**Hand-over after the visit to the rental firm**

They rent wellness equipment to hotels, spas and clinics by the week. They want a massage robot on a cart: an arm with a kneading thumb that works on a client lying on an ordinary bed, run from a touch screen. Therapists are scarce, and one attendant should look after several rooms. We expect to build 200 a year. Works cost should stay near €15,000.

**Where it works**
- The beds are 600 mm wide and 650 mm high, with 250 mm free underneath. The cart stands at one long side.
- The thumb must reach skin 850 mm above the floor, out to 500 mm in from the bed's near edge and 350 mm either way along the body.
- It rolls through 800 mm doorways and over sills, and weighs no more than 115 kg.
- It runs on 230 V through a C14 inlet and draws at most 300 W.
- Oil, lint and disinfectant are everywhere. Drivers and hotel staff will push it, bump it and pull it about.

**What it does**
- It presses with up to 80 N and kneads at least twice a second.
- Their other tools fit an ISO 9409-1-50-4-M6 face and weigh up to 5 kg.

**Safety**
- Pressing must be cut off below 150 N even if the software fails.
- Attendants on either side, and the client, must each be able to stop it.
- When power fails the arm may not sink, yet the client must be able to get out from under it.
- Gaps between moving arm and cart should be at least 25 mm (ISO 13854).

**Service**
- Their depot has hand tools only. They want to change the electronics of any joint without taking the arm apart.

---

**1. What the bed asks of the arm**

Holster and hand control stand about 45 mm off the cart's front, so the bed's edge lies 50 mm away, 103 mm from the shoulder axis. The farthest skin is then 603 mm out and 350 mm along, or 697 mm. The thumb sits up to 65 mm off the last axis, and the wrist is 254 mm above the skin, 202 mm above the 902 mm shoulder: √(762² + 202²) = 788 mm. Links of 470 and 500 mm give 970 mm, so the arm never works stretched.

Position takes three axes, squareness to the skin two, and the cameras' view a sixth.

A travelling gantry loses. Over a 600 mm bed, with 50 mm clearance and 60 mm posts each side, it is 820 mm wide. Its 700 mm travel plus a 150 mm carriage makes it 850 mm long. Neither passes an 800 mm door.

**2. Feet under the bed**

With 5 kg held straight out, front castors level with the cart's face would leave a tipping margin of only about 1.1 (estimated masses: 73 kg of cart at its middle). Set 330 mm from the middle, under the bed, they give about 2.4 forwards; sideways it is about 1.9. The base cover peaks at 220 mm.

The chassis is a 20 mm S235 plate: 0.19 m² × 0.02 m × 7850 = 30 kg, placed low where it serves as ballast. Welded 30 mm square tube carries the arm's seat. Axis 1 leans 20° toward the bed.

**3. Six joints from three drive cartridges**

Each cartridge has a 100:1 strain-wave gear, frameless motor, brake, two encoders and drive board round a hollow shaft. Rated torque is motor torque × 100 × 0.75, within the gear's limit.

| Axis | Needs | Rated / peak |
|---|---|---|
| 1 base | 135 × sin 20° = 46 Nm | 142 / 233 |
| 2 shoulder | 5 kg × 9.81 × 1.108 m = 54 Nm, plus about 80 for the arm: 135 Nm | 142 / 233 |
| 3 elbow | 31 Nm of payload, about 62 in all | 67 / 110 |
| 4 forearm roll | about 15 Nm, wrist bent | 67 / 110 |
| 5 wrist pitch | 80 N × 65 mm + 40 N drag × 254 mm = 15 Nm | 22 / 37 |
| 6 tool roll | 40 N × 65 mm = 3 Nm | 22 / 37 |

One size throughout would be simpler. But large drives at the wrist add 2 × 2.8 kg about 1 m out, 55 Nm more at a shoulder with 7 Nm to spare.

The large gear's eight M4 screws hold 8 × 5 kN × 0.15 × 51 mm = 306 Nm by friction, above the 233 Nm peak. Crossed roller bearings take the tilting loads. The brakes act before the gear: 2, 1 and 0.3 Nm hold about 200, 100 and 30 Nm.

**4. Links that are also housings**

Upper arm, forearm and joint housings are sand-cast A356 with 4 to 5 mm walls. Milling from solid can't leave a closed hollow link. At its waist the upper arm is about 86 × 54 mm; as a box it sees under 10 MPa at 233 Nm, so castability sets the wall.

Caps close the shoulder, elbow and wrist pitch drives. The shoulder's 93 mm board passes its 116 × 111 mm mouth.

**5. A thumb that rolls the skin**

A 300 rpm gearmotor drives a crank through 17 and 36 teeth: 142 rpm, 2.4 circles a second. The throw is 5 mm, so 40 N of drag needs 0.2 Nm of about 1 Nm available. The stem turns freely on the crank's pin and so doesn't rub. The 8 mm pin is one piece with the C45 crank: 40 N × 78.5 mm / 50 mm³ = 63 MPa; doubled for the notch at its root, that is 126 MPa against a fatigue limit of about 250. The tip is silicone.

**6. Force, stopping and release**

A bought six-component sensor (400 N, 25 Nm) sits behind the tool. The controller backs off at 100 N. A separate bridge in the sensor trips relays at 120 N without software. Each side of the cart has a stop button, and the client holds a third.

After a stop, two keys on the client's hand control together free axes 5 and 6 from a battery, and the pod tips aside. The brakes carrying the arm stay shut.

**7. Cables and hose**

Power and data run through the hollow joints: a 4.5 mm bus as far as axis 4, 3.5 mm beyond. The 6 mm camera lead and the 4 mm kneading lead would fill the wrist's 10 mm tube and leave no room for the bus. They run in an outside hose of 25 mm that slides in guides. Its socket is on a bracket between flange and sensor, so its pull isn't measured.

**8. Supply**

A 300 VA isolating transformer feeds 48 V for the arm's motors and 24 V for the rest. The controller keeps the motors' mean within 130 W. Supplies, battery, computer and controller sit on two trays that draw out rearwards.

**9. Skins at 200 a year**

The cost aim rules out injection moulds for panels up to 750 mm high. Side shells, deck and base cover are vacuum-formed 3 mm ABS; front, top and rear covers are cut and hot-bent. Only the handles, the pod shells and the thumb's silicone tip and seal are moulded.

**Making**
- Laser-cut steel: chassis, floor, seat, cheeks; trays are also bent.
- Sawn tube: frame, drilled and tapped after welding so that distortion doesn't move the threads.
- Sand casting, then milling: links and housings; the links are drafted 1.5° outside, and the seats get stock.
- Turning: motor cases, arm base, rings, shafts, stem; bearing seats on the shafts are ground.
- Forming: ABS shells, with 3° draft on their sides.
- Injection moulding: PA6-GF30 handles, PC-ABS pod with 2.5 mm walls.
- Powder printing: PA12 caps, small covers, stop cups, holster.
- Bought: gears, motors, brakes, encoders, bearings, sensor, cameras, castors, supplies, screen.

**Assembly**
1. Fit castors to the chassis; bolt on the coated frame.
2. Build the cartridges on the bench.
3. Bolt the arm base to the seat. Add cartridges and links outward, threading the bus as each goes on.
4. Tie the bus, then fit gaskets, caps and covers.
5. Fit hose bracket, sensor, kneading drive and cameras, then the pod's nose, the thumb and the hood; plug in the hose.
6. Fit transformer and loaded trays.
7. Fit base, front, rear and top covers, then side shells with their stop buttons, and the handles.
8. Strap on the hose, zero the joints, and test force, stopping and tipping.

**Check against the brief**

The model doesn't yet have three changes called for below: it still has axis 4's small opening, and it lacks the hose's retractor and a lint filter.
- Reach: met at the far corners, 970 mm against 788 mm. Close in, the elbow's 150° keeps the wrist 253 mm from the shoulder; strokes at the near edge are to be tested.
- Doorway: met, 669 mm with the castor pedals turned outward and the arm folded over the cart's length. Sills are to be tested.
- Under the bed: met, 220 mm at the cover's peak.
- Mass: met by estimate, 100 kg.
- 80 N and 5 kg: met on rated torque by estimate over the bed. There a tool hangs at most 762 mm out, and with about 0.5 kg of sensor, bracket and adapter plate it asks 5.5 × 9.81 × 0.762 + 80 = 121 of 142 Nm at the shoulder and 5.5 × 9.81 × 0.5 + 31 = 58 of 67 Nm at the elbow. Pressing asks less: 80 × 0.697 = 56 Nm and 80 × 0.565 = 45 Nm, before the arm's weight relieves both. The closed drives' heat is to be tested. Fully stretched, with the 5 kg centred at the flange, only 5% is spare at the shoulder and 7% at the elbow, and a 5 kg tool centred more than 100 mm beyond the flange asks too much of the elbow.
- Kneading: met, 2.4 a second.
- C14 inlet: met.
- Tool face: met with an adapter plate, which comes loose in the box and so isn't modelled. On the arm's own flange the circle, threads and pilot bore fit, but the cable's bush and grommet stand 5 mm out of its middle, so another tool would need a 12 mm hole there. It would also have to send a force signal of its own, or the relays would stay open. The plate, 12 mm of turned aluminium with the same face, goes on the sensor in place of the pod and cures both. Its face is turned 22.5°, so that threads and pin hole clear the sensor's four M5 screws. The depot sets the relays' trip for each tool's weight: 5 kg hanging there hides 49 N, so a trip at 120 N would let 120 + 49 = 169 N through, and it is set at 120 − 49 = 71 N. The cut-off is to be tested with each tool. The tool sits 3 + 20 + 12 = 35 mm further out. With the arm stretched, that and the 0.5 kg before it would take 5 × 9.81 × 0.035 + 0.5 × 9.81 × 1.12 = 7.2 Nm, more than the 7 Nm that the shoulder has to spare, so the controller keeps other tools within the bed's reach.
- 300 W: missed in bursts. The controller limits only the mean, and the 48 V may give 14 A for 5 s, or 672 W. Before release it must cap the peaks too; then to be tested.
- Cut-off below 150 N: set at 120 N, to be tested. The pod's own weight, about 1.2 kg by estimate, hides 12 N, so 132 N gets through. The rise until the brakes grip must stay under the other 18 N, or the trip must come down.
- Stops, holding and release: provided, to be tested.
- 25 mm gaps: met at the pedestal. Its top lies 93 mm below axis 2, so the upper arm's hub passes 93 − 63 = 30 mm above its rear lobe, and the shoulder's barrel turns 93 − 60.5 = 32.5 mm above it at every angle. A top 17 mm higher would leave only 13 and 15.5 mm. Its wiper runs 96 to 98 mm below the axis, on the plain chrome between the ring's screw heads, which end at 94.5 mm, and its edge at 100 mm. Elsewhere the joints' ranges would let the arm reach the cart, so the controller must keep it 25 mm off, which is to be tested.
- Joint electronics: met at axes 1 (from below, with the control tray out), 2, 3 and 5, though the output encoder's ring must come off first and the joint be zeroed again; missed at 4 and 6. Axis 4's 75 mm board can't pass its 56 × 38 mm opening, and axis 6's sleeve must come off. Before the forearm's pattern is made, axis 4 needs an opening wider than its board, with the forearm's strength there worked out; for axis 6, would the buyer accept undoing the sleeve's four screws?
- Oil and lint: seals at gears, caps, deck and thumb; to be tested. The fans' air comes in unfiltered under the base cover and needs a lint filter.
- Disinfectant: not shown. It can craze stressed ABS and PC-ABS, so the firm's own products must be tried on covers and pod.
- Pushing and bumps: not shown; the handles' strength is to be worked out, and knocks tested.
- Cost: not costed; a priced parts list must be set against the €15,000 before release. Sheet-formed covers and one cartridge pattern in three sizes serve it.

Other weak spots:
- The hose's spare loop hangs about 200 mm in front of the cart, over the bed's edge. Before release, a sprung retractor on the upper arm must hold it clear of the client, which is to be tested in every pose; its weight comes out of the 142 − 121 = 21 Nm that the shoulder has to spare over the bed.
- The hose limits axis 6 to −50° to 190°, and the arm can't drive every joint to its worst end at once: the controller must keep their draw within the hose's 390 mm of slack.
- The small drives' six M3 output screws hold about 40 Nm by friction (3.6 kN each), little above the 37 Nm peak, so their grip is to be tested at that torque.

design.py (build123d, millimetres) builds the pieces and their assembly, and ends with product, the parts list, where each made piece names the folder of its shop programs. Its other words: bodies: what moves as one, the first standing still; joins: how the copies of a body hold; joints: a tree, each at 0 in the pose drawn; couples: gears, screws, belts and cables; cables: drawn only; order: each copy with the way it comes from, and how far; show: about six seconds of the product at work; bends: pressed aside as the other moves; yearly: how many are made in a year; spec: the ratings, loads, sizes and flows of such a product; drives: what moves each axis; tools: tool points with their payload. Part 1 of 5:

FILE: design.py
"""Cart-mounted massage robot: a six-axis arm with a kneading thumb, on a cart with a touch screen."""

import math
from bisect import bisect
from collections import defaultdict, namedtuple
from dataclasses import dataclass
from functools import cache
from itertools import accumulate

from build123d import *


# ---- Axes
SHOULDER = (-12, 0, 902)  # where axes 1 and 2 cross
LEAN = 20  # of axis 1, toward the bed
UPPER_ARM, FOREARM = 470, 500
POSE = (3, -10.5, 115.5, -9, 56, 22)  # axes 1 to 6, from the arm stretched along axis 1

# ---- Fits and threads; socket cap screws are class 12.9, and every screw in metal is set with threadlocker
SLIDE = 0.05  # comes off a spigot
CLOSE = 0.01  # comes off a spigot that centres the motor on its gear: g5 in H6
LOOSE = 0.2  # comes off a flange that centres nothing
PRESS = 0.03  # a ground seat is so much larger than its bore
BOND = 0.04  # play of a bonded seat
JOURNAL, STUB = 0.01, -0.02  # on a ground shaft: m5 under a bearing, f6 where a hub slides on
LEAD_IN = 0.5
EDGE_BREAK = 0.4  # on cut edges that a hand meets
PIN_SHANK, DIAMOND = 6, (0.7, 1.5)  # a diamond pin: its round length, and its head's rhombus in diameters
PIN_GRIP, PIN_PLAY = 0.02, 0.02  # its shank is so much over size (p6), and its head under (f7)
GAP = 1  # between a housing and what turns in front of it
PITCH = {2: 0.4, 2.5: 0.45, 3: 0.5, 4: 0.7, 5: 0.8, 6: 1, 8: 1.25, 12: 1.75, 22: 1}
CORE = {2: 1.6, 2.5: 2.05, 3: 2.5, 4: 3.3, 5: 4.2, 6: 5, 8: 6.8, 12: 10.2}
CLEAR = {2: 2.2, 2.5: 2.9, 3: 3.4, 4: 4.5, 5: 5.5, 6: 6.6, 8: 9}
HEAD = {2: 3.8, 2.5: 4.5, 3: 5.5, 4: 7, 5: 8.5, 6: 10, 8: 13}
LOCK_NUT = {3: (5.5, 4), 4: (7, 5)}  # ISO 10511: across flats, high
SINK = 2.24  # countersink, in screw diameters
REAM_STOCK, REAM_ROOM = 0.2, 1  # the drill before a reamer is so much smaller, and in a blind hole goes so much deeper

# ---- Drive cartridges
FLANGE = 3  # of bearing plate and motor case
LIP = 1.5  # behind a bearing
RACEWAY = (2, 0.5)  # in a ball bearing's inner ring: wide, deep
WAVE_SPRING, WAVE_SPRING_FREE = 1, 2.5
BOARD = 1.6
ENCODER_ROOM = 7  # between brake and board
PIN_ROOM, BOARD_POST = 6.5, 4.2  # the skirt is cut back under the board, to this far from each screw
BRIDGE_FOOT, BRIDGE_LEG, BRIDGE_CLEAR, BRIDGE_H = 1.5, 2.5, 6, 12
PITCH_RING, ROLL_RING, ROLL_FLOOR, ROLL_WALL, ROLL_SPIGOT = 6, 16, 4, 5, 11.5
RADIAL_AT = 6  # from a spigot's shoulder to its screws
PILOT = 2.5  # length of a ring's pilots
SHAFT_FLAT = 0.6  # in a hub
HUB_PLAY, FLAT_PLAY = 0.04, 0.05  # they are ground off a rotor shaft's ends and off its flats
GEAR_PILOT = (5, 10, 2)  # the bearing plate's ring in the gear: how much its groove's two sides are wider than the flexspline, its height
O_RING, O_RING_FITTED = 1.5, 1.2
SHAFT_SEAL = (6, 3)  # wider than the cable tube, thick
TIE_SCREW, TIE_POCKET = (2, 10), (4, 3)  # two screws hold a cartridge together; their heads clock it in its housing
TUBE_COLLAR = 1.5
BUSH = (1, 16)  # its collar, and where it ends over the gear's face
RATIO, EFFICIENCY = 100, 0.75
TRUNK, WRIST_BUS = 4.5, 3.5  # loose ETFE cores in a braid: 2 x 1.5 mm2 as far as axis 4, 2 x 0.5 mm2 beyond, and 5 x 0.14 mm2 in both


@dataclass(frozen=True)
class Drive:
    """One size of cartridge. Its z is the joint's axis, with 0 at the gear's face and the output toward +z."""

    name: str
    size: int  # of the strain-wave gear
    gear_d: float
    gear_l: float
    race_l: float  # crossed roller bearing
    flex_d: float
    cam_l: float  # wave generator
    bolts: tuple  # gear to housing: circle, count, thread, length, recess of the heads
    seat_l: float  # the housing's tapped flange
    output_d: float
    pilot_d: float
    output_bolts: tuple  # circle, count, thread
    dowel: float
    bearing: tuple  # number, bore, outside, width, rim of the inner ring, bore of the outer ring
    shaft_bore: float
    rotor: tuple  # bore, outside, length
    stator: tuple  # outside, length
    case_d: float
    skirt_bore: float
    brake: tuple  # outside, length, screw circle, screw length
    post_circle: float
    screw: float  # of brake, board and cap
    tube: tuple  # outside, bore
    tube_bearing: tuple
    motor: tuple  # watts, continuous N m
    gear_limits: tuple  # N m: for the average torque, for repeated peaks
    holding: float  # N m of the brake
    bus: float  # diameter of the cable in its tube
    socket_circle: float  # on the board

    @property
    def rated(self):
        """What motor and gear keep up at the joint."""
        return min(int(self.motor[1] * RATIO * EFFICIENCY), self.gear_limits[0])

    @property
    def relief(self):
        """Width of the two slots across the skirt."""
        return round(self.post_circle / math.sqrt(2) - 2 * BOARD_POST)

    @property
    def seat(self):
        return -self.gear_l - 2 * FLANGE

    @property
    def front_bearing(self):
        return -self.gear_l - LIP - self.bearing[3]

    @property
    def stator_end(self):
        return self.front_bearing - 1 - self.stator[1]

    @property
    def rear_bearing(self):
        return self.stator_end - 1 - self.bearing[3]

    @property
    def brake_face(self):
        return self.rear_bearing - WAVE_SPRING - LIP

    @property
    def brake_end(self):
        return self.brake_face - self.brake[1]

    @property
    def board_face(self):
        return self.brake_end - ENCODER_ROOM

    @property
    def board_top(self):
        return self.board_face - BOARD

    @property
    def tube_end(self):
        return self.board_top - BRIDGE_H

    @property
    def bush_d(self):
        return self.tube[1] + 2

    @property
    def bend(self):
        """The radius that the saddle gives the bus."""
        return math.ceil(3 * self.bus)


LARGE = Drive("Large", 32, 112, 34, 17, 80, 11, (102, 8, 4, 45, 4.5), 12, 80, 36, (60, 8, 6), 5, (6805, 25, 37, 7, 28.8, 33.2), 20, (29, 53, 28), (85, 38), 93, 78, (72, 16, 62, 20), 86, 3, (18, 14), (6803, 17, 26, 5, 19.9, 23.1), (400, 1.9), (151, 233), 2, TRUNK, 80)
MEDIUM = Drive("Medium", 25, 90, 28, 14, 62, 9, (82, 8, 3, 35, 5.5), 9, 62, 26, (42, 6, 5), 4, (6804, 20, 32, 7, 23.8, 28.2), 17, (24, 42, 18), (69, 26), 75, 61, (58, 12, 49, 16), 68, 3, (16, 12), (6802, 15, 24, 5, 17.9, 21.1), (250, 0.9), (75, 110), 1, TRUNK, 64)
SMALL = Drive("Small", 17, 66, 22, 11, 43, 7, (60, 6, 3, 30, 3.5), 8, 44, 18, (25, 6, 3), 3, (6803, 17, 26, 5, 19.9, 23.1), 14, (20, 30, 10), (50, 16), 53, 41, (39, 10, 33, 12), 47, 2.5, (13, 10), (6801, 12, 21, 5, 14.9, 18.1), (100, 0.3), (27, 37), 0.3, WRIST_BUS, 44)
LEAD_ANGLE = 60  # where the motor's leads pass the brake
PLUG_ANGLES = {"motor": 27, "brake": 130, "side": -45, "tube": -135}
READ_HEAD, READ_GAP = (5, 9, 4), 0.5  # radial, across, high; it reads at half its height
TRACK, RING_HUB, RING_LIP, RING_SCREW = 3, 3, 1, (2, 3)  # of a code ring
TRACK_AT = (READ_HEAD[2] - TRACK) / 2  # from the board
SADDLE_T, SADDLE_SKIRT, SADDLE_PLAY, SADDLE_SCREW = 2, (1.5, 3), 0.25, (2.5, 8)  # the skirt: thick, deep
LINER, LINER_PLAY, LINER_FLARE, LINER_SLIT = 5, 0.7, 0.8, 2.2  # it reaches so far into the cable tube
HORN_RIB, HORN_OVER = 2.5, 4  # the rib that the tie goes round; how far the horn runs on past it
CABLE_TIE, TIE_HEAD = (2.5, 1), (4, 3)  # wide, thick
BUS_GROMMET = (6, 1, 0.3)  # length in the bush, collar, how much it is squeezed
SPACER_STUD = 8


# ---- Shoulder, elbow and wrist housings
@dataclass(frozen=True)
class Tee:
    """A barrel round a cartridge, in the cartridge's coordinates, with a branch along +x."""

    drive: Drive
    barrel: float
    wall: float
    offset: float  # from the gear's face to the branch's axis
    length: float  # from the gear's face to the cap's
    taper: tuple  # length, diameter of the cap's face, edge radius
    recess: tuple  # in the cap's face: diameter, depth
    slant: tuple  # the cap's length on the axis, angle of its seam
    branch: tuple  # diameter, length, blend
    radial: tuple  # screws round the branch: count, thread, length
    spacer: float  # between board and cap
    scallops: tuple  # angles, depth
    mouth: tuple  # takes the cap's lip: length, width, off the axis, width of the gasket round it


SHOULDER_TEE = Tee(LARGE, 121, 5, 75, 153, (55, 96, 5), (72, 2.5), (41, 23), (112, 84, 9), (8, 4, 12), 18, ((0, 90, 180, 270), 14), (116, 111, 3, 3.5))
ELBOW_TEE = Tee(MEDIUM, 101, 4.5, 75, 157, (48, 82, 5), (60, 2.5), (40, 25), (95, 108, 12), (6, 4, 12), 42, ((0, 90, 180, 270), 15), (99, 93, 2, 3))
WRIST_TEE = Tee(SMALL, 74, 4, 48, 110, (30, 62, 4), (42, 1.5), (33, 33), (70, 82, 8), (4, 3, 8), 28, ((0, 180), 4), (77, 67, 1.5, 2))
CAP_WALL = 2.5
CAP_SCREW = {2.5: 12, 3: 10}  # length by thread
CAP_LIP, CAP_PLAY, MOUTH_DEPTH = (2, 2.5), 0.2, 3  # the lip: thick, how deep it enters
GASKET, GASKET_FITTED = 1.5, 1  # closed-cell foam
RING_STEP = 5  # a chrome ring is so much smaller than its barrel
SPIGOT_WALL = 8

# ---- Base, wrist sleeve and tool flange
FOOT = 235  # from axis 2 down to the seat
FOOT_D, FOOT_T, FOOT_CIRCLE, FOOT_DOWEL = 160, 14, 142, 6
SLEEVE_L, SLEEVE_D, SLEEVE_SPIGOT = 44, 73, (62, 12)
TOOL_FLANGE = (63, 11, 50, 31.5, 6)  # ISO 9409-1-50-4-M6: outside, thickness, circle, bore, its depth

# ---- Upper arm and forearm: rows of (along, from, to, half the width, fullness)
LINK_WALL = 4.5
UPPER_ROWS = [(-63, 84, 142, 63, 4.5), (6, 84, 142, 63, 4.5), (90, 84, 141, 56, 4.5), (190, 84, 139, 48, 4.5), (330, 84, 138, 43, 4.5), (400, 84, 140, 45, 4.5), (464, 84, 142, 52, 4), (522, 84, 142, 52, 4)]
UPPER_ENDS = dict(start=(63, "y"), end=(52, "y"))
FORE_WALL = 4
FORE_ROWS = [(156, -42, 6, 34, 2.4), (198, -54, -2, 41, 2.6), (242, -63, -15, 40, 2.8), (292, -73, -31, 35, 3), (362, -86, -47, 31, 3), (430, -97, -56, 30, 3), (494, -103, -58, 37, 3.5), (537, -103, -58, 37, 3.5)]
FORE_ENDS = dict(end=(37, "y"))
ROOT_D, ROOT_EDGE, ROOT_BLEND = 98, 5, 10
OVAL_AT, OVAL_TILT = (0, 10, 252), 20
OVAL, OVAL_OPENING, OVAL_MIDDLE, OVAL_T = (80, 62), (56, 38), 4, 3.5
OVAL_SCREWS = [(-34, 0), (34, 0), (0, -21)]

# where a link is screwed to an output; z runs from the ring to the cover
Hub = namedtuple("Hub", "drive along side width floor bolt boss opening cover screws")
SHOULDER_HUB = Hub(LARGE, 0, 82, 62, 8, 25, 116, 78, 118, 94)
ELBOW_HUB = Hub(MEDIUM, UPPER_ARM, 82, 62, 7, 20, 96, 56, 82, 64)
WRIST_HUB = Hub(SMALL, FOREARM, -55, 50, 8, 20, 69, 36, 66, 54)
COVER_T, COVER_EDGE = 6, 4

# ---- Hose, and its straps: place along the link, the link's middle and girth there, the hose's middle
HOSE = 25
STRAP_W, STRAP_T, STRAP_PLAY = 24, 2, 0.1
STRAPS = {"upper": (340, (14, 111), 50, (27, 155)), "elbow": (88, (0, 0), 90, (49.5, -41)), "fore": (374, (6, -68), 40, (47.5, -75))}
GUIDE_BORE, GUIDE_D, GUIDE_RIM, GUIDE_FLARE = 26.5, 30, (33, 2.5), 1.5  # the hose slides in a sleeve under each strap
GUIDE_L = STRAP_W + 1 + 2 * GUIDE_RIM[1]

# ---- Pod: z runs along axis 6 from axis 5 toward the skin, x toward the thumb
POD_WALL = 2.5
POD_CORNER = 1.5  # in the corners between its walls
POD_SEAM, POD_COLLAR, POD_HOSE, POD_DRAFT = 10, 77, 103, 1
POD_ROWS = [(67, -66, 127, 64), (90, -67, 125, 65), (125, -66, 120, 63), (152, -64, 112, 58), (172, -56, 104, 51), (192.7, -34, 92, 39)]  # z, from and to in x, half the width
POD_FULLNESS, POD_ENDS = {1: 2.7, -1: 2.3}, dict(start=(6, "flat"), end=(4, "flat"))
HOOD_W, HOOD_EDGE = 88, 5
HOOD_TIP, HOOD_TILT, HOOD_FACE, HOOD_ROOT = (-99, 108), 22, 60, (-40, 82)
WINDOWS = [(-24, 18, 11), (0, 18, 8), (24, 18, 11), (0, 40, 13)]  # across, down the face, diameter
HOOD_HOLES = [(-64, 110), (-52, 150)]  # x and z of the small holes in each cheek of the hood
HOSE_PLAY = 3  # round the hose's plug in the pod's lid
THUMB_X, THROW = 60, 5
NECK_D, NECK_END, THUMB_END = 36, 216, 254
STEM_D, STEM_PLAY, NECK_TOP = 28, 1, 198  # the stem is slimmer where it passes the pod's floor
SEAL_D, SEAL_HUB, SEAL_H, SEAL_LIP = 54, 4, 6.7, 1.5  # the skirt on the neck
# inside the pod
SENSOR = (64, 20)
SOCKET, SOCKET_NECK, SOCKET_SEAT = (28, 12), 9, 88  # the hose's socket: outside, how high it stands on its bracket
HOSE_PLUG, PLUG_NOSE, PLUG_CUFF, PLUG_LATCH = (27, 16), (18, 10), 12, (0.4, 2, 4)  # diameters and lengths; the latch: how high, long and wide
ANCHOR_T, ANCHOR_Y, ANCHOR_LEG, ANCHOR_END = 3, (-20, 8), 42, 34  # the hose bracket: its leg's x, the diameter of its end
PLATE_T, PLATE_X, PLATE_W, SENSOR_PILOT = 6, (-54, 98), 84, 16
POD_POSTS, POD_POST_L = [(POD_SEAM + x, y) for x in (-12, 12) for y in (-14, 14)], 23
LID_POST, LID_POST_AT = 8, (38, 34)  # its place is from the seam and from the middle
Gear = namedtuple("Gear", "teeth bore hub")
PINION, CRANK_GEAR = Gear(17, 6, 13), Gear(36, 10, 17)
HUB_FLAT, SET_SCREW = 0.5, (3, 4)
MODULE, GEAR_W, GEAR_HUB, GEAR_ROOM, BACKLASH = 1, 5, 6, 12, 0.1
CRANK_BEARING, THUMB_BEARING = (6800, 10, 19, 5, 12.9, 16.1), (608, 8, 22, 7, 12.5, 17.5)
CRANK_WEB, CRANK_BOSS, TOMMY = (24, 6.5), (12, 1), (4, 8)  # a bar in the web holds the crank while the thumb's screw is tightened
PIN_SHORT, PIN_SCREW, PIN_WASHER = 0.3, (4, 8), (12, 4.3, 1)  # the crank's pin ends so far inside the thumb's bearings, so that the washer clamps them
MOTOR_PLATE, MOTOR_PLATE_Y, MOTOR_PLATE_R = (54, 75), 8.5, (8, 20)  # the corner in the pod's nose is the rounder one
SPACERS = [(THUMB_X + x, y) for x in (-22, 22) for y in (-24, 24)]
PLATE_PIN, PLATE_PINS = 4, [(THUMB_X - 22, 36), (THUMB_X + 22, -12)]  # they line up the crank's two bearings
KNEAD_MOTOR = (32, 62, 26, 16)  # diameter, length, screw circle, pilot
STEM_PEG, STEM_BARB, STEM_BORE = (22, 16), (0.8, 8), 14  # the barb: how high, how long
BRACKET_T, BRACKET_W, BRACKET_DEPTH = 2, 56, 22
DEPTH_CAMERA, THERMAL_CAMERA = (72, 20, 44, 3), (21, 21, 13, 2.5)  # wide, high, between its screws, thread
BRACKET_SCREWS = [(-43, y) for y in (-18, 18)]

# ---- Cart: the side view as corners (x, z, radius), from the front foot over the top
CART_MID = 147.5
PROFILE = [(-65, 226, 25), (-65, 742, 170), (195, 908, 120), (405, 908, 30), (535, 832, 20), (532, 754, 20), (360, 716, 140), (360, 226, 25), (283, 161, 100), (12, 161, 100)]
BAND_W, BAND_T, BAND_FOOT, SEAM = 272, 4, 223, 0.6
FRONT_SEAM, NOSE_SEAM = 0.35, 0.22  # shares of the sloping front and of the nose's underside
SIDE_Y, SIDE_BEVEL, SIDE_EDGE, SIDE_DRAFT, FORMED = 162, 11, 6, 3, 3
HANDLE_DISH, DISH_EDGE = (212, 50, 4), 4
OPENING_W, OPENING_FOOT, OPENING_END = 240, 592, 378
RIM_W, RIM_T, RIM_LIP = 7, 2, 3
GLUE_LINE = 0.14  # between deck and covers
DECK_FOAM, WIPER = 1.6, (138, 2, 0.2)  # in the deck's seam; round the shoulder: outside, thickness, how much it presses
DECK_W, DECK_FOOT, DECK_END = 264, -300, 382  # its ends are measured from axis 2, along and across axis 1
TROUGH_W, TROUGH_DRAFT, TROUGH_EDGE = 244, 10, 6
TROUGH_ENDS, TROUGH_FLOOR = (572, 386), [(-50, 594, 30), (-44, 736, 110), (195, 846, 150), (362, 862, 20)]  # it meets the covers at this z and this x
PEDESTAL_TOP, PEDESTAL_D, PEDESTAL_LOBE, PEDESTAL_EDGE, PEDESTAL_BLEND, PEDESTAL_HOLE = 93, 166, (125, 104), 12, 12, 126
PEDESTAL_H, LOBE_BLEND = 170, 20
HOSE_PORT = (155, 49)  # round the pedestal, below its top
GROMMET = (2, 4, 1.5)  # wall, its lips' reach and thickness
HANDLE_AT, HANDLE_SPAN, HANDLE_END, HANDLE_GRIP, HANDLE_OUT = (325, 838), 164, 34, (20, 13), 35
HANDLE_WALL, HANDLE_SEAT, HANDLE_WELL, MOULD_DRAFT = 3, 12, 11.5, 1.5
STOP_AT, STOP_CUP, PANEL_HOLE = (136, 741), (54, 24, 62), 22.3  # the cup: outside, depth, flange behind the shell
STOP_WELL, STOP_FLOOR, STOP_PLATE = 15, 3, (45, 0.5)  # the head stands 6.5 out of the side, and latches after 4
RESET_AT, RESET_D, RESET_HOLE = (70, 0), 12, 12.2  # the small button beside the power button
SCREEN, SCREEN_BODY, BEZEL = (217, 118), (224, 126, 20), (260, 130, 10)
VENTS = (13, 19, 13, 5, 470)  # columns, rows, pitch, diameter, height of the middle
CASTOR_AT, CASTOR_WHEEL, CASTOR_TRAIL = (330, 232), 100, 30
BASE_PLAN = [(165, 178, 120), (343, 281, 30), (380, 221, 30), (243, 128, 70)]  # one corner, from the cart's middle
BASE_TOP = [(136, 159, 100), (214, 224, 24), (420, 142, 0)]
BASE_FOOT, BASE_EDGE, BASE_DRAFT = 112, 14, 3
# inside the cart
CHASSIS_Z, CHASSIS_T, CHASSIS_INSET = 116, 20, 10
FLOOR, FLOOR_BOLTS = (372, 278, 6), (260, 170)
EARTH_AT, LOCK_WASHER, EARTH_LUG, WASHER = (105, 30), 0.6, (18, 1), 1
TUBE, TUBE_WALL, FRAME_Y, FRAME_X = 30, 2, 118, 163.5
CROSS_WALL = 4  # takes the threads for trays and covers
SHELVES = (320, 510)
TRAY, TRAY_T, TRAY_LIP, TRAY_SCREWS = (414, 196), 2, 16, (387, 150)
RAIL_OVER = 3
SEAT, SEAT_HOLE = (184, 250, 12), 100
CHEEK = [(-90, 640, 0), (-30, 617, 10), (326, 746, 10), (490, 746, 0), (512, 800, 8), (512, 930, 0), (276, 930, 0), (180, 784, 30), (-90, 784, 0)]  # its upper edges follow the covers
CHEEK_T, CHEEK_PLAY, CHEEK_HOLE = 4, 0.5, 38
POST_D, POST_PILOT, BLOCK = 20, (10, 3), 20  # a post's pilot places it on the cheek for welding
HANDLE_HOLE, TRAY_SLOT = 8, 9  # they leave a formed shell and a bent tray room to float
BASE_BLOCKS, LEG_BLOCKS = (200, 302), (612, 430)
TOP_BLOCKS = (-25, 25)  # along the screen's slope
DECK_BLOCKS, REAR_BLOCK = (74, 100), 13  # up the trough's slope, either side of the deck's seam; before the seam under the nose
SCREEN_BLOCKS, SCREEN_BAR_T = (245, 100), 2
CROSS_L, SHELL_SCREWS = 296, 285
COVER_SCREWS = 220
FAN, FAN_AT, FAN_HOLES = (80, 25), (45, 400), 71.5  # the air comes in between chassis and base cover
TRANSFORMER = (140, 60)
INLET, INLET_FLANGE, INLET_SCREWS, INLET_Z = (48, 28), (58, 48, 2.5), 40, 258
# bought units on the trays: shelf, x, y, size, spacing of the screws
UNITS = {"Drive supply": (0, -65, -25, (199, 105, 41), (150, 50)), "Logic supply": (0, 112, 0, (97, 159, 30), (66, 78)), "Release battery": (0, -85, 66, (150, 50, 40), (110, 0)),
         "Computer": (1, -112, 0, (120, 170, 52), (80, 130)), "Arm controller": (1, 10, 0, (100, 170, 46), (70, 130))}
RESISTOR, RESISTOR_FOOT, RESISTOR_SCREWS, RESISTOR_Y = (165, 40, 20), (14, 3), 152, 105  # it lies on the floor plate, which takes its heat
SAFETY_BOARD, SAFETY_AT, SAFETY_HOLES, SAFETY_LIFT = (110, 170), 125, (100, 160), 8
SAFETY_PLUGS = {"48 V": (-32, -78), "24 V": (14, -77), "battery": (30, -79), "reset": (50, -64), "near stop": (50, -48), "hand control": (50, 22), "far stop": (50, 48),
                "thermostat": (-4, 79), "resistor": (-28, 77), "force": (12, 79), "tool": (-50, 66), "arm": (-47, 12), "controller": (-50, 39)}
HAND_GRIP, HAND_HEAD, HAND_Z = (32, 80), (40, 30), 440  # the client's hand control: diameter and length of each, and the top of its holster
HAND_KEY, HAND_WELL = (10, 4), (14, 6)  # a release key and its well: diameter, depth under the surface
HOLSTER, HOLSTER_WALL, HOLSTER_SLOT, HOLSTER_OUT, HOLSTER_SCREWS = (68, 40), 3, 10, 24, 54  # its plate, and how far its axis stands off the cover
CORD_AT, CORD = (70, 400), 6
HOSE_SLACK = [(-150, 48, 732), (-232, 58, 742), (-256, 100, 778), (-208, 138, 828), (-140, 165, 905)]


# ================================================================ Features
Bore = namedtuple("Bore", "at along d depth kind sink", defaults=("drill", 0))  # kinds: drill, blind, ream, blind ream, tap, blind tap
UP, DOWN = (0, 0, 1), (0, 0, -1)
LOW, HIGH = (Align.CENTER, Align.CENTER, Align.MIN), (Align.CENTER, Align.CENTER, Align.MAX)


def sin(degrees):
    return math.sin(math.radians(degrees))


def cos(degrees):
    return math.cos(math.radians(degrees))


def tan(degrees):
    return math.tan(math.radians(degrees))


def polar(d, angle, z=0):
    return (d / 2 * cos(angle), d / 2 * sin(angle), z)


def circle(d, count, z=0, start=0):
    return [polar(d, start + k * 360 / count, z) for k in range(count)]


def grid(x, y, z=0):
    return sorted({(i * x / 2, j * y / 2, z) for i in (-1, 1) for j in (-1, 1)})


def rod(d, z0, z1, at=Plane.XY):
    return Solid.make_cylinder(d / 2, abs(z1 - z0), at.offset(min(z0, z1)))


def disc(d, z0, z1, mode=Mode.ADD):
    add(rod(d, z0, z1), mode=mode)


def ring(outside, inside, z0, z1, mode=Mode.ADD):
    add(rod(outside, z0, z1) - rod(inside, z0, z1), mode=mode)


def slab(x, y, z):
    """A block between the limits in x, y and z."""
    return Solid.make_box(*(abs(b - a) for a, b in (x, y, z)), Plane((min(x), min(y), min(z))))


def drill(bores):
    """Cuts a table of holes. A blind thread has its core hole three pitches deeper."""
    tools = []
    for b in bores:
        at = Plane(b.at, z_dir=b.along)
        tools.append(rod(b.d, 0, b.depth, at))
        if b.kind == "blind tap":
            tools.append(rod(CORE[b.d], b.depth, b.depth + 3 * PITCH[b.d], at))
        if b.kind == "blind ream":
            tools.append(rod(b.d - REAM_STOCK, b.depth, b.depth + REAM_ROOM, at))
        if b.sink:
            tools.append(Solid.make_cone(b.sink / 2, b.d / 2, (b.sink - b.d) / 2, at))
    add(tools, mode=Mode.SUBTRACT)


def threads(bores):
    return [{"male": False, "d": b.d, "pitch": PITCH[b.d], "from": list(b.at), "to": list(Vector(b.at) + Vector(b.along) * b.depth)} for b in bores if "tap" in b.kind]


def lead_in(part, *rims, size=LEAD_IN):
    """Chamfers the round edges of these (diameter, z)."""
    edges = part.edges().filter_by(GeomType.CIRCLE)
    chamfer([e for e in edges for d, z in rims if abs(2 * e.radius - d) < 0.01 and (e.arc_center - Vector(0, 0, z)).length < 0.01], size)


def corner_arcs(corners, inset=0.0, closed=True):
    """Start, middle and end of each corner's arc, moved to the right of the way by inset. A sharp corner is one point."""
    out, n = [], len(corners)
    for k, (x, y, radius) in enumerate(corners):
        here = Vector(x, y)
        before = (here - Vector(*corners[k - 1][:2])).normalized()
        after = (Vector(*corners[(k + 1) % n][:2]) - here).normalized()
        if not closed:
            before, after = (after if k == 0 else before), (before if k == n - 1 else after)
        turn = math.atan2(before.cross(after).Z, before.dot(after))
        halfway = (before + after).normalized()
        here += Vector(halfway.Y, -halfway.X) * (inset / math.cos(turn / 2))
        if not radius or abs(turn) < 1e-6:
            out.append((here,))
            continue
        radius += math.copysign(1, turn) * inset
        leg = radius * abs(math.tan(turn / 2))
        out.append((here - before * leg, here + (after - before).normalized() * (radius / math.cos(turn / 2) - radius), here + after * leg))
    return out


def four_quarters(corners):
    return [(sx * x, sy * y, r) for sx, sy, way in ((1, 1, 1), (1, -1, -1), (-1, -1, 1), (-1, 1, -1)) for x, y, r in corners[::way]]


def outline(arcs, at=Plane.XY):
    """The face inside a run of corner arcs."""
    edges = [Edge.make_three_point_arc(*a) for a in arcs if len(a) == 3]
    edges += [Edge.make_line(a[-1], b[0]) for a, b in zip(arcs, arcs[1:] + arcs[:1]) if (a[-1] - b[0]).length > 1e-6]
    return at * Face(Wire(edges))


def across(arcs, width):
    """A side view in x and z, drawn out evenly along y."""
    return Solid.extrude(outline(arcs, Plane.XZ.offset(-width / 2)), (0, -width, 0))


def section(x, y0, y1, half, n, slope):
    """The outline across X at x. n: 2 an ellipse, 6 nearly square. Both halves lean in from the parting by slope."""
    y, wide, edges = (y0 + y1) / 2, (y1 - y0) / 2, []
    for high in (half, -half):
        lean = min(slope * half, 0.6 * wide)
        turns = [k * math.pi / 400 for k in range(401)]
        rise = [abs(math.sin(t)) ** (2 / n) if 0 < k < 400 else 0 for k, t in enumerate(turns)]
        fine = [Vector(x, y + (wide - lean * r) * math.copysign(abs(math.cos(t)) ** (2 / n), math.cos(t)), high * r) for t, r in zip(turns, rise)]
        run = [0, *accumulate((b - a).length for a, b in zip(fine, fine[1:]))]
        spots = [(bisect(run, s := run[-1] * k / 12) - 1, s) for k in range(1, 12)]
        points = [fine[0], *(fine[i] + (fine[i + 1] - fine[i]) * ((s - run[i]) / (run[i + 1] - run[i])) for i, s in spots), fine[-1]]
        ways = [Vector(0, -lean, way * high).normalized() * (run[-1] / 12) for way in (1, -1)]
        edges.append(Edge.make_spline(points, ways, parameters=list(range(13)), scale=False))
    return Wire(edges)


def rounded(row, depth, how):
    """Rows that close an end over depth: a barrel about "y", or "flat" with an edge of that radius."""
    x, y0, y1, half, n = row
    out = []
    for f in (0.12, 0.2, 0.3, 0.4, 0.5, 0.6, 0.7, 0.8, 0.87, 0.93, 0.97, 0.99, 1):
        edge = abs(depth) * (1 - f) * (how == "flat")
        out.append((x + depth * (1 - math.sqrt(1 - f * f)), y0 + edge, y1 - edge, half * (f if how == "y" else 1) - edge, n))
    return out


def even(rows):
    """Rows at even steps, on curves that pass through the given ones and never overshoot them."""
    steps = [math.hypot(b[0] - a[0], max(abs(v - u) for u, v in zip(a[1:4], b[1:4]))) for a, b in zip(rows, rows[1:])]
    rates = [[(v - u) / h for u, v in zip(a, b)] for a, b, h in zip(rows, rows[1:], steps)]
    slopes = [rates[0], *([2 * p * q / (p + q) if p * q > 0 else 0 for p, q in zip(a, b)] for a, b in zip(rates, rates[1:])), rates[-1]]
    out, count = [], min(max(round(sum(steps) / 15), 28), 40)
    for i in range(count):
        s, k = i * sum(steps) / (count - 1), 0
        while k < len(steps) - 1 and s > steps[k]:
            s, k = s - steps[k], k + 1
        t, h = s / steps[k], steps[k]
        out.append([(1 + 2 * t) * (1 - t) ** 2 * a + t * (1 - t) ** 2 * h * p + t * t * (3 - 2 * t) * b + t * t * (t - 1) * h * q for a, b, p, q in zip(rows[k], rows[k + 1], slopes[k], slopes[k + 1])])
    return out


def flowing(rows, at, wall=0.0, start=None, end=None, draft=1.5):
    """A smooth solid along X of the plane at; with wall, the room inside it."""
    def stretch(k, i):
        a, b = rows[max(k - 1, 0)], rows[min(k + 1, len(rows) - 1)]
        return wall * math.hypot(1, (b[i] - a[i]) / (b[0] - a[0]))

    laid = [(r[0], r[1] + stretch(k, 1), r[2] - stretch(k, 2), r[3] - stretch(k, 3), r[4]) for k, r in enumerate(rows)]
    for way, how in ((1, start), (-1, end)):
        if how:
            first, *rest = laid[::way]
            laid = (rounded((first[0] + way * wall, *first[1:]), way * max(how[0] - wall, 1), how[1]) + rest)[::way]
    return Solid.make_loft([at * section(*r, tan(draft)) for r in even(laid)])


LINK = Plane((0, 0, 0), x_dir=(0, 0, 1), z_dir=(-1, 0, 0))  # rows run along z, from and to lie in y


# ================================================================ Standard parts
def hexagon(flats, z0, z1, mode=Mode.ADD):
    add(Solid.extrude(outline([(Vector(p),) for p in circle(flats / cos(30), 6)], Plane.XY.offset(z0)), (0, 0, z1 - z0)), mode=mode)


@cache
def make_cap_screw(d, length):
    """ISO 4762"""
    with BuildPart() as part:
        disc(HEAD[d], 0, d)
        disc(d, 0, -length)
        hexagon(0.8 * d, 0.45 * d, d, Mode.SUBTRACT)
    return part.part


@cache
def make_button_screw(d, length):
    """ISO 7380"""
    with BuildPart() as part:
        disc(1.9 * d, 0, 0.15 * d)
        add(Solid.make_cone(0.95 * d, 0.45 * d, 0.4 * d, Plane.XY.offset(0.15 * d)))
        disc(d, 0, -length)
        hexagon(0.65 * d, 0.2 * d, d, Mode.SUBTRACT)
    return part.part


@cache
def make_sunk_screw(d, length):
    """ISO 10642"""
    with BuildPart() as part:
        add(Solid.make_cone(SINK * d / 2, d / 2, (SINK - 1) * d / 2, Plane((0, 0, 0), z_dir=DOWN)))
        disc(d, 0, -length)
        hexagon(0.65 * d, 0, -0.45 * d, Mode.SUBTRACT)
    return part.part


@cache
def make_tapping_screw(d, length):
    with BuildPart() as part:
        disc(1.9 * d, 0, 0.8 * d)
        disc(d, 0, 0.8 * d - length)
        add(Solid.make_cone(0.1 * d, d / 2, 0.8 * d, Plane.XY.offset(-length)))
    return part.part


@cache
def make_pin(d, length):
    """A dowel."""
    with BuildPart() as part:
        disc(d, 0, length)
        chamfer(part.edges().filter_by(GeomType.CIRCLE), 0.3)
    return part.part


@cache
def make_diamond_pin(d, length):
    """Its round shank is pressed in. Its head is relieved along x, so that it only clocks what a pilot centres."""
    x, y = (share * d / 2 for share in DIAMOND)
    with BuildPart() as part:
        disc(d + PIN_GRIP, 0, PIN_SHANK)
        disc(d - PIN_PLAY, PIN_SHANK, length)
        lead_in(part, (d + PIN_GRIP, 0), (d - PIN_PLAY, length), size=0.3)
        with BuildSketch(Plane.XY.offset(PIN_SHANK)):
            Circle(d)
            Polygon((x, 0), (0, y), (-x, 0), (0, -y), align=None, mode=Mode.SUBTRACT)
        extrude(amount=length, mode=Mode.SUBTRACT)
    return part.part


@cache
def make_set_screw(d, length):
    """ISO 4026"""
    with BuildPart() as part:
        disc(d, 0, -length)
        chamfer(part.edges().sort_by(Axis.Z)[0], 0.12 * d)
        hexagon(d / 2, 0, -d / 2, Mode.SUBTRACT)
    return part.part


@cache
def make_lock_nut(d):
    """ISO 10511"""
    flats, high = LOCK_NUT[d]
    with BuildPart() as part:
        hexagon(flats, 0, 0.8 * d)
        disc(flats - 0.4, 0, high)
        disc(d, 0, high, Mode.SUBTRACT)
    return part.part


@cache
def make_sleeve(outside, inside, length):
    """A washer or a self-clinching standoff."""
    with BuildPart() as part:
        ring(outside, inside, 0, length)
    return part.part


@cache
def make_bearing_outer(bearing):
    _, _, outside, width, rim, lip = bearing
    with BuildPart() as part:
        ring(outside, lip, 0, width)
        ring(lip, rim + 0.1, 0.3, width - 0.3)
        ring(lip, rim + 0.1 - 2 * RACEWAY[1], (width - RACEWAY[0]) / 2, (width + RACEWAY[0]) / 2)
    return part.part


@cache
def make_bearing_inner(bearing):
    _, bore, _, width, rim, _ = bearing
    with BuildPart() as part:
        ring(rim, bore, 0, width)
        ring(rim, rim - 2 * RACEWAY[1], (width - RACEWAY[0] - SLIDE) / 2, (width + RACEWAY[0] + SLIDE) / 2, Mode.SUBTRACT)
    return part.part


@cache
def make_spacer(d, length, stud):
    """A hexagon spacer with a stud below and a thread above."""
    with BuildPart() as part:
        hexagon(HEAD[d] - 0.5, 0, length)
        disc(d, 0, -stud)
        disc(d, length - 9, length, Mode.SUBTRACT)
    return part.part


# ================================================================ Drive cartridge
def gear_bolts(s, z):
    return circle(*s.bolts[:2], z, 180 / s.bolts[1])


def gear_clearance(s, z, depth):
    return [Bore(at, DOWN, CLEAR[s.bolts[2]], depth) for at in gear_bolts(s, z)]


def tie_spots(s, z):
    return circle(s.bolts[0], 2, z)


def flange_holes(s, z):
    return gear_clearance(s, z, FLANGE) + [Bore(at, DOWN, CLEAR[TIE_SCREW[0]], FLANGE) for at in tie_spots(s, z)]


def tie_threads(s):
    return [Bore(at, UP, TIE_SCREW[0], 6, "tap") for at in tie_spots(s, -s.gear_l)]


def gear_groove(s):
    """Outside and inside of the groove that takes the bearing plate's pilot and the O-ring."""
    return s.flex_d + GEAR_PILOT[1], s.flex_d + GEAR_PILOT[0]


def output_threads(s):
    d, count, thread = s.output_bolts
    return [Bore(at, DOWN, thread, s.race_l - 2, "tap") for at in circle(d, count, GAP, 180 / count)]


def flatted_bore(s, z0, z1):
    """A hub's bore for the rotor shaft with its flat."""
    add(rod(s.bearing[1], z0, z1) - slab((s.bearing[1] / 2 - SHAFT_FLAT, s.case_d), (-s.case_d, s.case_d), (z0, z1)), mode=Mode.SUBTRACT)


@cache
def make_output_bearing_outer(s):
    bolt_circle, _, thread, _, recess = s.bolts
    with BuildPart() as part:
        ring(s.gear_d - SLIDE, s.output_d + 0.4, -recess, -s.race_l)
        ring(bolt_circle - HEAD[thread] - 0.8, s.output_d + 0.4, 0, -recess)
        disc(s.output_d + 6, 0, -4, Mode.SUBTRACT)
        drill(gear_clearance(s, 0, s.race_l))
    return part.part


@cache
def make_output_bearing_inner(s):
    with BuildPart() as part:
        ring(s.output_d, s.pilot_d, GAP, GAP - s.race_l)
        lead_in(part, (s.pilot_d, GAP), (s.output_d, GAP))
        drill(output_threads(s) + [Bore(polar(s.output_bolts[0], 0, GAP), DOWN, s.dowel, PIN_SHANK)])
    return part.part


@cache
def make_lip_seal(s):
    """It comes in the gear, and shuts its output side."""
    with BuildPart() as part:
        ring(s.output_d + 6, s.output_d, 0, -4)
        ring(s.output_d + 4, s.output_d + 1.6, -1.2, -4, Mode.SUBTRACT)
    return part.part


@cache
def make_circular_spline(s):
    with BuildPart() as part:
        ring(s.gear_d - SLIDE, s.flex_d + 0.2, -s.race_l, -s.gear_l)
        disc(s.flex_d + 4, -s.race_l, s.cam_l + 1 - s.gear_l, Mode.SUBTRACT)
        ring(*gear_groove(s), -s.gear_l, GEAR_PILOT[2] + O_RING_FITTED - s.gear_l, Mode.SUBTRACT)
        drill(gear_clearance(s, -s.race_l, s.gear_l - s.race_l) + tie_threads(s))
    return part.part


@cache
def make_o_ring(s):
    with BuildPart() as part:
        Torus((gear_groove(s)[1] + O_RING) / 2, O_RING / 2)
    return part.part


TUBE_START = GAP - PILOT - BUSH[0] - 0.2


def tube_steps(s):
    """Diameter and end of the cable tube's collar, press seat, body and journal."""
    d = s.tube[0]
    return [(d + 3, TUBE_START - TUBE_COLLAR), (d + 1 + PRESS, GAP - s.race_l - 1.5), (d, s.board_top - TRACK_AT), (s.tube_bearing[1] - CLOSE, s.tube_end)]


@cache
def make_flexspline(s):
    back = GAP - s.race_l
    with BuildPart() as part:
        disc(s.flex_d, back, 0.5 - s.gear_l)
        disc(s.flex_d - 1.6, back - 1.5, -s.gear_l, Mode.SUBTRACT)
        disc(s.pilot_d, TUBE_START - TUBE_COLLAR, back)
        disc(s.tube[0] + 1, 0, -s.gear_l, Mode.SUBTRACT)
        lead_in(part, (s.tube[0] + 1, TUBE_START - TUBE_COLLAR), size=0.3)
    return part.part


def cam_front(s):
    return 1 + s.cam_l - s.gear_l


def shaft_front(s):
    return cam_front(s) - SHAFT_SEAL[1]


@cache
def make_wave_generator(s):
    with BuildPart() as part:
        disc(s.flex_d - 1.8, cam_front(s), 1 - s.gear_l)
        ring(s.flex_d - 5, s.flex_d - 11, cam_front(s), cam_front(s) - 1.5, Mode.SUBTRACT)
        disc(s.bearing[4], 1 - s.gear_l, -s.gear_l - LIP)
        disc(s.tube[0] + SHAFT_SEAL[0], cam_front(s), shaft_front(s), Mode.SUBTRACT)
        flatted_bore(s, shaft_front(s), -s.gear_l - LIP + 1)
        disc(s.bearing[1], -s.gear_l - LIP + 1, -s.gear_l - LIP, Mode.SUBTRACT)
    return part.part


@cache
def make_shaft_seal(s):
    """Sits in the wave generator and runs on the cable tube, so that no grease gets into the hollow shaft."""
    d, outside = s.tube[0], s.tube[0] + SHAFT_SEAL[0]
    with BuildPart() as part:
        ring(outside, d - 0.3, cam_front(s), shaft_front(s))
        ring(outside - 2, d + 1.7, cam_front(s), shaft_front(s) + 1, Mode.SUBTRACT)
    return part.part


@cache
def make_bearing_plate(s):
    """Its pilot centres the front bearing, and with it the wave generator, in the circular spline."""
    (_, _, outside, _, _, lip), (pilot, inside) = s.bearing, gear_groove(s)
    with BuildPart() as part:
        disc(s.gear_d - LOOSE, -s.gear_l, -s.gear_l - FLANGE)
        disc(s.stator[0] - 2 * CLOSE, -s.gear_l - FLANGE, s.front_bearing)
        ring(pilot - CLOSE, inside + 0.4, -s.gear_l, GEAR_PILOT[2] - s.gear_l)
        disc(outside, -s.gear_l - LIP, s.front_bearing, Mode.SUBTRACT)
        disc(round(lip + 0.4), -s.gear_l, s.front_bearing, Mode.SUBTRACT)
        lead_in(part, (outside, s.front_bearing), (s.stator[0] - 2 * CLOSE, s.front_bearing))
        lead_in(part, (pilot - CLOSE, GEAR_PILOT[2] - s.gear_l), size=0.3)
        drill(flange_holes(s, -s.gear_l))
    return part.part


def lead_d(s):
    """The hole for the motor's leads."""
    return s.screw * 2 - 1


def motor_case_holes(s):
    wall = s.stator_end - 1 - s.brake_face
    return (flange_holes(s, -s.gear_l - FLANGE)
            + [Bore(at, UP, s.screw, wall, "tap") for at in circle(s.brake[2], 3, s.brake_face)]
            + [Bore(polar(s.brake[2], LEAD_ANGLE, s.brake_face), UP, lead_d(s), wall)]
            + [Bore(at, UP, s.screw, 8, "blind tap") for at in circle(s.post_circle, 4, s.board_face)])


@cache
def make_motor_case(s):
    _, _, outside, _, _, lip = s.bearing
    front = -s.gear_l - FLANGE
    with BuildPart() as part:
        disc(s.gear_d - LOOSE, front, s.seat)
        disc(s.case_d, s.seat, s.board_face)
        disc(s.stator[0], front, s.stator_end, Mode.SUBTRACT)
        disc(s.stator[0] - 4, s.stator_end, s.stator_end - 1, Mode.SUBTRACT)
        disc(outside, s.stator_end, s.brake_face + LIP, Mode.SUBTRACT)
        disc(round(lip + 0.4), s.stator_end, s.brake_face, Mode.SUBTRACT)
        disc(s.skirt_bore, s.brake_face, s.board_face, Mode.SUBTRACT)
        lead_in(part, (s.stator[0], front), (outside, s.stator_end - 1), (s.gear_d - LOOSE, s.seat), (s.case_d, s.board_face))
        with BuildSketch(Plane.XY.offset(s.board_face)):
            for angle in (-45, 45):
                Rectangle(s.gear_d, s.relief, angle)
        extrude(amount=PIN_ROOM, mode=Mode.SUBTRACT)
        drill(motor_case_holes(s))
    return part.part


@cache
def make_stator(s):
    top, bore = s.front_bearing - 1, s.rotor[1] + 1
    with BuildPart() as part:
        ring(s.stator[0] - BOND, bore, top, s.stator_end)
        for z0, z1 in ((top, top - 2.5), (s.stator_end + 2.5, s.stator_end)):  # the end windings stand back from the bore
            disc(bore + 3, z0, z1, Mode.SUBTRACT)
    return part.part


def rotor_end(s):
    return s.stator_end + (s.stator[1] - s.rotor[2]) / 2


@cache
def make_rotor(s):
    bore, outside, length = s.rotor
    with BuildPart() as part:
        ring(outside, bore, rotor_end(s), rotor_end(s) + length)
    return part.part


def shaft_flats(s):
    return [(shaft_front(s), -s.gear_l - LIP + 1), (s.brake_face - 1, s.board_face + TRACK_AT + RING_LIP)]


def journals(s):
    return [(z, z + s.bearing[3]) for z in (s.front_bearing, s.rear_bearing)]


@cache
def make_rotor_shaft(s):
    d, (front, _), (_, end) = s.bearing[1], *shaft_flats(s)
    with BuildPart() as part:
        disc(d - HUB_PLAY, front, end)
        for z in journals(s):
            disc(d + JOURNAL, *z)
        disc(s.rotor[0] - BOND, s.front_bearing, s.stator_end - 1)
        disc(s.rotor[0] + 3, rotor_end(s), rotor_end(s) - 2)
        disc(s.shaft_bore, front, end, Mode.SUBTRACT)
        lead_in(part, (d - HUB_PLAY, front), (d - HUB_PLAY, end), (s.rotor[0] - BOND, s.front_bearing), size=0.3)
        add([slab((d / 2 - SHAFT_FLAT - FLAT_PLAY, d), (-d, d), z) for z in shaft_flats(s)], mode=Mode.SUBTRACT)
    return part.part


@cache
def make_wave_spring(s):
    with BuildPart() as part:
        ring(s.bearing[2] - 0.4, s.bearing[5], s.rear_bearing, s.rear_bearing - WAVE_SPRING)
    return part.part


def brake_disc(s):
    """Its diameter, and where its front lies."""
    return s.brake[2] - HEAD[s.screw] - 2, s.brake_face - 3


@cache
def make_brake(s):
    outside, length, screw_circle, _ = s.brake
    d, z = brake_disc(s)
    with BuildPart() as part:
        ring(outside, s.bearing[1] + 6, s.brake_face, s.brake_end)
        disc(d + 1, z + 0.15, z - 2.15, Mode.SUBTRACT)
        with Locations(Plane((0, 0, s.brake_end), x_dir=(1, 0, 0), z_dir=DOWN)), PolarLocations(screw_circle / 2, 3):
            CounterBoreHole(CLEAR[s.screw] / 2, HEAD[s.screw] / 2 + 0.15, s.screw + 0.2)
        with BuildSketch(Plane.XY.offset(s.brake_end)):
            SlotCenterPoint(polar(outside, LEAD_ANGLE)[:2], polar(screw_circle, LEAD_ANGLE)[:2], lead_d(s))
        extrude(amount=length, mode=Mode.SUBTRACT)
    return part.part


@cache
def make_brake_disc(s):
    d, z = brake_disc(s)
    with BuildPart() as part:
        disc(d, z, z - 2)
        disc(s.bearing[1] + 5, z + 1.5, z - 4)
        flatted_bore(s, z + 1.5, z - 4)
    return part.part


def code_rings(s):
    """Outside diameters of the motor's and the output's magnetic ring."""
    return s.bearing[1] + 2 * RING_SCREW[1], s.tube_bearing[1] + 2 * RING_SCREW[1]


def ring_threads(s):
    """For the set screws in the hubs of the two rings."""
    away = TRACK_AT + TRACK + RING_HUB / 2
    return [Bore((d / 2, 0, z), (-1, 0, 0), RING_SCREW[0], RING_SCREW[1] + 1, "tap") for d, z in zip(code_rings(s), (s.board_face + away, s.board_top - away))]


@cache
def make_motor_code_ring(s):
    """Its lip stops on the shaft's end, with the track's middle before the head's."""
    end = s.board_face + TRACK_AT
    with BuildPart() as part:
        ring(code_rings(s)[0], s.shaft_bore, end, end + TRACK + RING_HUB)
        flatted_bore(s, end + RING_LIP, s.brake_end)
        drill(ring_threads(s)[:1])
    return part.part


@cache
def make_output_code_ring(s):
    """It stops on the cable tube's shoulder, with the track's middle before the head's."""
    start = s.board_top - TRACK_AT
    with BuildPart() as part:
        ring(code_rings(s)[1], s.tube_bearing[1], start, start - TRACK - RING_HUB)
        drill(ring_threads(s)[1:])
    return part.part


@cache
def make_read_head():
    with BuildPart() as part:
        Box(*READ_HEAD, align=LOW)
    return part.part


def read_head_x(s):
    """The two read heads stand on -x."""
    return [-(d + READ_HEAD[0]) / 2 - READ_GAP for d in code_rings(s)]


@cache
def make_cable_tube(s):
    """Brings the output's angle to the board: pressed into the flexspline, and borne in the bridge beside its code ring."""
    with BuildPart() as part:
        for d, end in tube_steps(s):
            disc(d, TUBE_START, end)
        disc(s.tube[1], TUBE_START, s.tube_end, Mode.SUBTRACT)
        lead_in(part, *tube_steps(s)[2:], (s.tube[1], TUBE_START), (s.tube[1], s.tube_end), size=0.2)
    return part.part


@cache
def make_cable_bush(s):
    """Lines the bus's way through ring and link; its collar is caught between ring and gear."""
    with BuildPart() as part:
        disc(s.bush_d - SLIDE, GAP - PILOT, BUSH[1])
        disc(s.bush_d + 3, GAP - PILOT, GAP - PILOT - BUSH[0])
        disc(s.tube[1], TUBE_START, BUSH[1], Mode.SUBTRACT)
    return part.part


def plug(s, name, above=0.0):
    """A socket on a drive board."""
    return polar(s.socket_circle, PLUG_ANGLES[name], s.board_top - above)

def board_notch(s):
    """Width and inner end of the notch for the leads of motor and brake."""
    return lead_d(s) + 1, polar(s.brake[2], LEAD_ANGLE)[:2]


@cache
def make_drive_board(s):
    """Its underside faces the brake; y is the cartridge's -y."""
    width, (x, y) = board_notch(s)
    with BuildPart() as part:
        with BuildSketch():
            Circle(s.case_d / 2)
            Circle(s.tube[0] / 2 + 1, mode=Mode.SUBTRACT)
            with PolarLocations(s.post_circle / 2, 4):
                Circle(s.screw / 2 + 0.1, mode=Mode.SUBTRACT)
            SlotCenterPoint((2 * x, -2 * y), (x, -y), width, mode=Mode.SUBTRACT)
        extrude(amount=BOARD)
    return part.part


def bridge_legs(s):
    """From the axis to the inside and the outside of the bridge's legs."""
    outside = s.post_circle / 2 - HEAD[s.screw] / 2 - 0.5
    return outside - BRIDGE_LEG, outside


def bridge_outline(s):
    with BuildSketch(mode=Mode.PRIVATE) as plan:
        SlotCenterToCenter(s.post_circle, HEAD[s.screw] + 1.5, rotation=90)
        Circle(s.tube_bearing[2] / 2 + 2)
        fillet(plan.vertices().filter_by_position(Axis.Y, -bridge_legs(s)[0], bridge_legs(s)[0]), 2)
    return plan.sketch.face()


def bridge_holes(s):
    return [Bore((0, 0, BRIDGE_H), DOWN, code_rings(s)[1] + 1, BRIDGE_H)] + [Bore(at, DOWN, s.screw + 0.2, BRIDGE_H) for at in circle(s.post_circle, 2, BRIDGE_H, 90)]


def saddle_thread(s):
    return Bore(polar(s.tube_bearing[2] + 2 * HEAD[SADDLE_SCREW[0]], 90, BRIDGE_H), DOWN, SADDLE_SCREW[0], BRIDGE_H - BRIDGE_CLEAR, "tap")


@cache
def make_cable_bridge(s):
    """Carries the cable tube's rear bearing; it is screwed through the board to the motor case, in the board's coordinates."""
    (_, _, outside, width, *_), (span, foot), wide = s.tube_bearing, bridge_legs(s), (-s.case_d, s.case_d)
    with BuildPart() as part:
        extrude(bridge_outline(s), BRIDGE_H)
        add([slab(wide, (-span, span), (0, BRIDGE_CLEAR))] + [slab(wide, (k * foot, k * s.case_d), (BRIDGE_FOOT, BRIDGE_H)) for k in (-1, 1)], mode=Mode.SUBTRACT)
        disc(outside, BRIDGE_H, BRIDGE_H - width, Mode.SUBTRACT)
        lead_in(part, (outside, BRIDGE_H))
        drill(bridge_holes(s) + [saddle_thread(s)])
    return part.part


def tie_plane(s):
    """Across the bus, on top of the saddle's horn; its y points away from the board."""
    angle = -PLUG_ANGLES["tube"]
    return Plane(polar(2 * s.bend, angle, s.bend), x_dir=polar(2, angle + 90), z_dir=polar(2, angle))


@cache
def make_cable_saddle(s):
    """Sits on the bridge. Its liner keeps the bus off the turning tube, its horn sets the bend, and a tie on the horn takes twist and pull off the plugs.
    The cores go in through the slit once the plugs have passed the tube."""
    (wall, deep), mouth, wide = SADDLE_SKIRT, s.bus + 1, (-s.case_d, s.case_d)
    liner, under = s.tube[1] - 2 * LINER_PLAY, s.bus / 2 + HORN_RIB
    with BuildPart() as part:
        with BuildSketch(Plane.XY.offset(-deep)):
            offset(bridge_outline(s), SADDLE_PLAY + wall)
        extrude(amount=deep + SADDLE_T)
        with BuildSketch():
            offset(bridge_outline(s), SADDLE_PLAY)
        extrude(amount=-deep, mode=Mode.SUBTRACT)
        add(slab(wide, (-s.tube[0] / 2, bridge_legs(s)[1]), wide), mode=Mode.INTERSECT)
        disc(s.tube_bearing[5], 0, LINER_PLAY, Mode.SUBTRACT)
        disc(liner, SADDLE_T, -LINER)
        lead_in(part, (liner, -LINER), size=0.3)
        with BuildSketch(Plane(tie_plane(s).origin - (0, 0, s.bend), tie_plane(s).z_dir, -tie_plane(s).x_dir)):
            Circle(s.bend - s.bus / 2)
            with Locations((HORN_OVER, LINER_PLAY)):
                Rectangle(2 * s.bend, s.bend, align=(Align.MAX, Align.MIN), mode=Mode.INTERSECT)
            with Locations((0, s.bend - under)):
                Rectangle(*(size + 0.8 for size in CABLE_TIE), align=(Align.CENTER, Align.MAX), mode=Mode.SUBTRACT)
        extrude(amount=s.bus / 2, both=True)
        add(slab((-LINER_SLIT / 2, LINER_SLIT / 2), (0, -s.case_d), wide), mode=Mode.SUBTRACT)
        drill([Bore((0, 0, -LINER), UP, mouth, LINER + s.bend, sink=mouth + 2 * LINER_FLARE), Bore(saddle_thread(s).at[:2], UP, CLEAR[SADDLE_SCREW[0]], SADDLE_T)])
    return part.part


@cache
def make_cable_tie(bus):
    """Drawn round the bus and the horn's rib; the bus runs along z."""
    (wide, thick), (head, high), r = CABLE_TIE, TIE_HEAD, bus / 2
    loop = [(-r, -r - HORN_RIB, 0), (-r, r, r), (r, r, r), (r, -r - HORN_RIB, 0)]
    with BuildPart() as part:
        extrude(outline(corner_arcs(loop, -thick)), wide / 2, both=True)
        add(slab((r, r + high), (0, -head), (-head / 2, head / 2)))
        extrude(outline(corner_arcs(loop)), head, both=True, mode=Mode.SUBTRACT)
    return part.part


@cache
def make_bus_grommet(s):
    """Squeezed into the bush, it holds the bus to the output, so that only the length in the tube twists. Its slit is shut."""
    (length, collar, squeeze), end = BUS_GROMMET, BUSH[1]
    with BuildPart() as part:
        disc(s.tube[1] + squeeze, end - length, end)
        disc(s.bush_d - 0.5, end, end + collar)
        lead_in(part, (s.tube[1] + squeeze, end - length))
        disc(s.bus, end - length, end + collar, Mode.SUBTRACT)
    return part.part


# ================================================================ Housings and links
def seat_holes(s, kind="tap"):
    """The threads that take a gear's screws, and the two pockets that clock its cartridge."""
    return [Bore(at, DOWN, s.bolts[2], s.seat_l, kind) for at in gear_bolts(s, s.seat)] + [Bore(at, DOWN, *TIE_POCKET, "blind") for at in tie_spots(s, s.seat)]


def barrel(t, inset=0.0):
    """The round body of a housing and its cap."""
    length, face, edge = t.taper
    r, end = t.barrel / 2 - inset, inset - t.length
    with BuildPart() as part:
        with BuildSketch(Plane.XZ) as profile:
            with BuildLine():
                Polyline((face / 2 - inset, end), (0, end), (0, 0), (r, 0), (r, length - t.length))
                TangentArc((r, length - t.length), (face / 2 - inset, end), tangent=(0, -1))
            make_face()
            fillet(profile.vertices().group_by(Axis.Y)[0].sort_by(Axis.X)[-1], max(edge - inset, 1))
        revolve(axis=Axis.Z)
    return part.part


def cap_seam(t):
    """The slanted face between housing and cap; its z points to the cap."""
    length, angle = t.slant
    return Plane((0, 0, length - t.length), x_dir=(0, 1, 0), z_dir=(-sin(angle), 0, -cos(angle)))


def mouth_outline(t, more=0.0):
    """The housing's milled opening, in the seam's coordinates."""
    length, width, aside, _ = t.mouth
    with BuildSketch(mode=Mode.PRIVATE) as plan, Locations((0, -aside)):
        SlotOverall(length + 2 * more, width + 2 * more, rotation=90)
    return plan.sketch.face()


def branch_plane(t):
    return Plane((0, 0, -t.offset), x_dir=(0, 1, 0), z_dir=(1, 0, 0))


def branch_sizes(t):
    """Where the branch ends, and its cored bore there."""
    d, length, _ = t.branch
    return (length, SLEEVE_SPIGOT[0] - 4) if t is WRIST_TEE else (length + ROLL_SPIGOT, d - 2 * ROLL_WALL - 2 * SPIGOT_WALL)


@cache
def tee_skin(t):
    d, length, blend = t.branch
    with BuildPart() as part:
        add(barrel(t).rotate(Axis.Z, 180))
        add(rod(d, 0, length, branch_plane(t)))
        fillet([e for e in part.edges() if e.geom_type == GeomType.BSPLINE], blend)
    return part.part


@cache
def tee_room(t):
    """What the core leaves open behind the gear's seat and in the branch."""
    s, (d, length, _) = t.drive, t.branch
    end, bore = branch_sizes(t)
    wide = d - 2 * t.wall - 1
    with BuildPart() as part:
        add(barrel(t, t.wall).rotate(Axis.Z, 180))
        with BuildSketch(Plane.XZ.shift_origin((0, 0, -t.offset))):
            Polygon((0, 0), (end + 1, 0), (end + 1, bore / 2), (length - 8, bore / 2), (length - 20, wide / 2), (0, wide / 2), align=None)
        revolve(axis=Axis((0, 0, -t.offset), (1, 0, 0)))
        disc(t.barrel - 1, 1, s.seat - s.seat_l, Mode.SUBTRACT)
    return part.part


def radial_holes(t):
    """Threads in the branch's spigot; at the wrist, countersunk holes in the branch itself."""
    (d, length, _), (count, thread, _) = t.branch, t.radial
    if t is WRIST_TEE:
        hole, z = (CLEAR[thread], (d - SLEEVE_SPIGOT[0]) / 2 + 0.5, "drill", SINK * thread), length - RADIAL_AT
    else:
        hole, d, z = (thread, SPIGOT_WALL + 0.5, "tap"), d - 2 * ROLL_WALL, length + RADIAL_AT
    at = branch_plane(t)
    return [Bore(tuple(at.from_local_coords(p)), tuple((at.from_local_coords((0, 0, z)) - at.from_local_coords(p)).normalized()), *hole) for p in circle(d, count, z, 90 + 180 / count)]
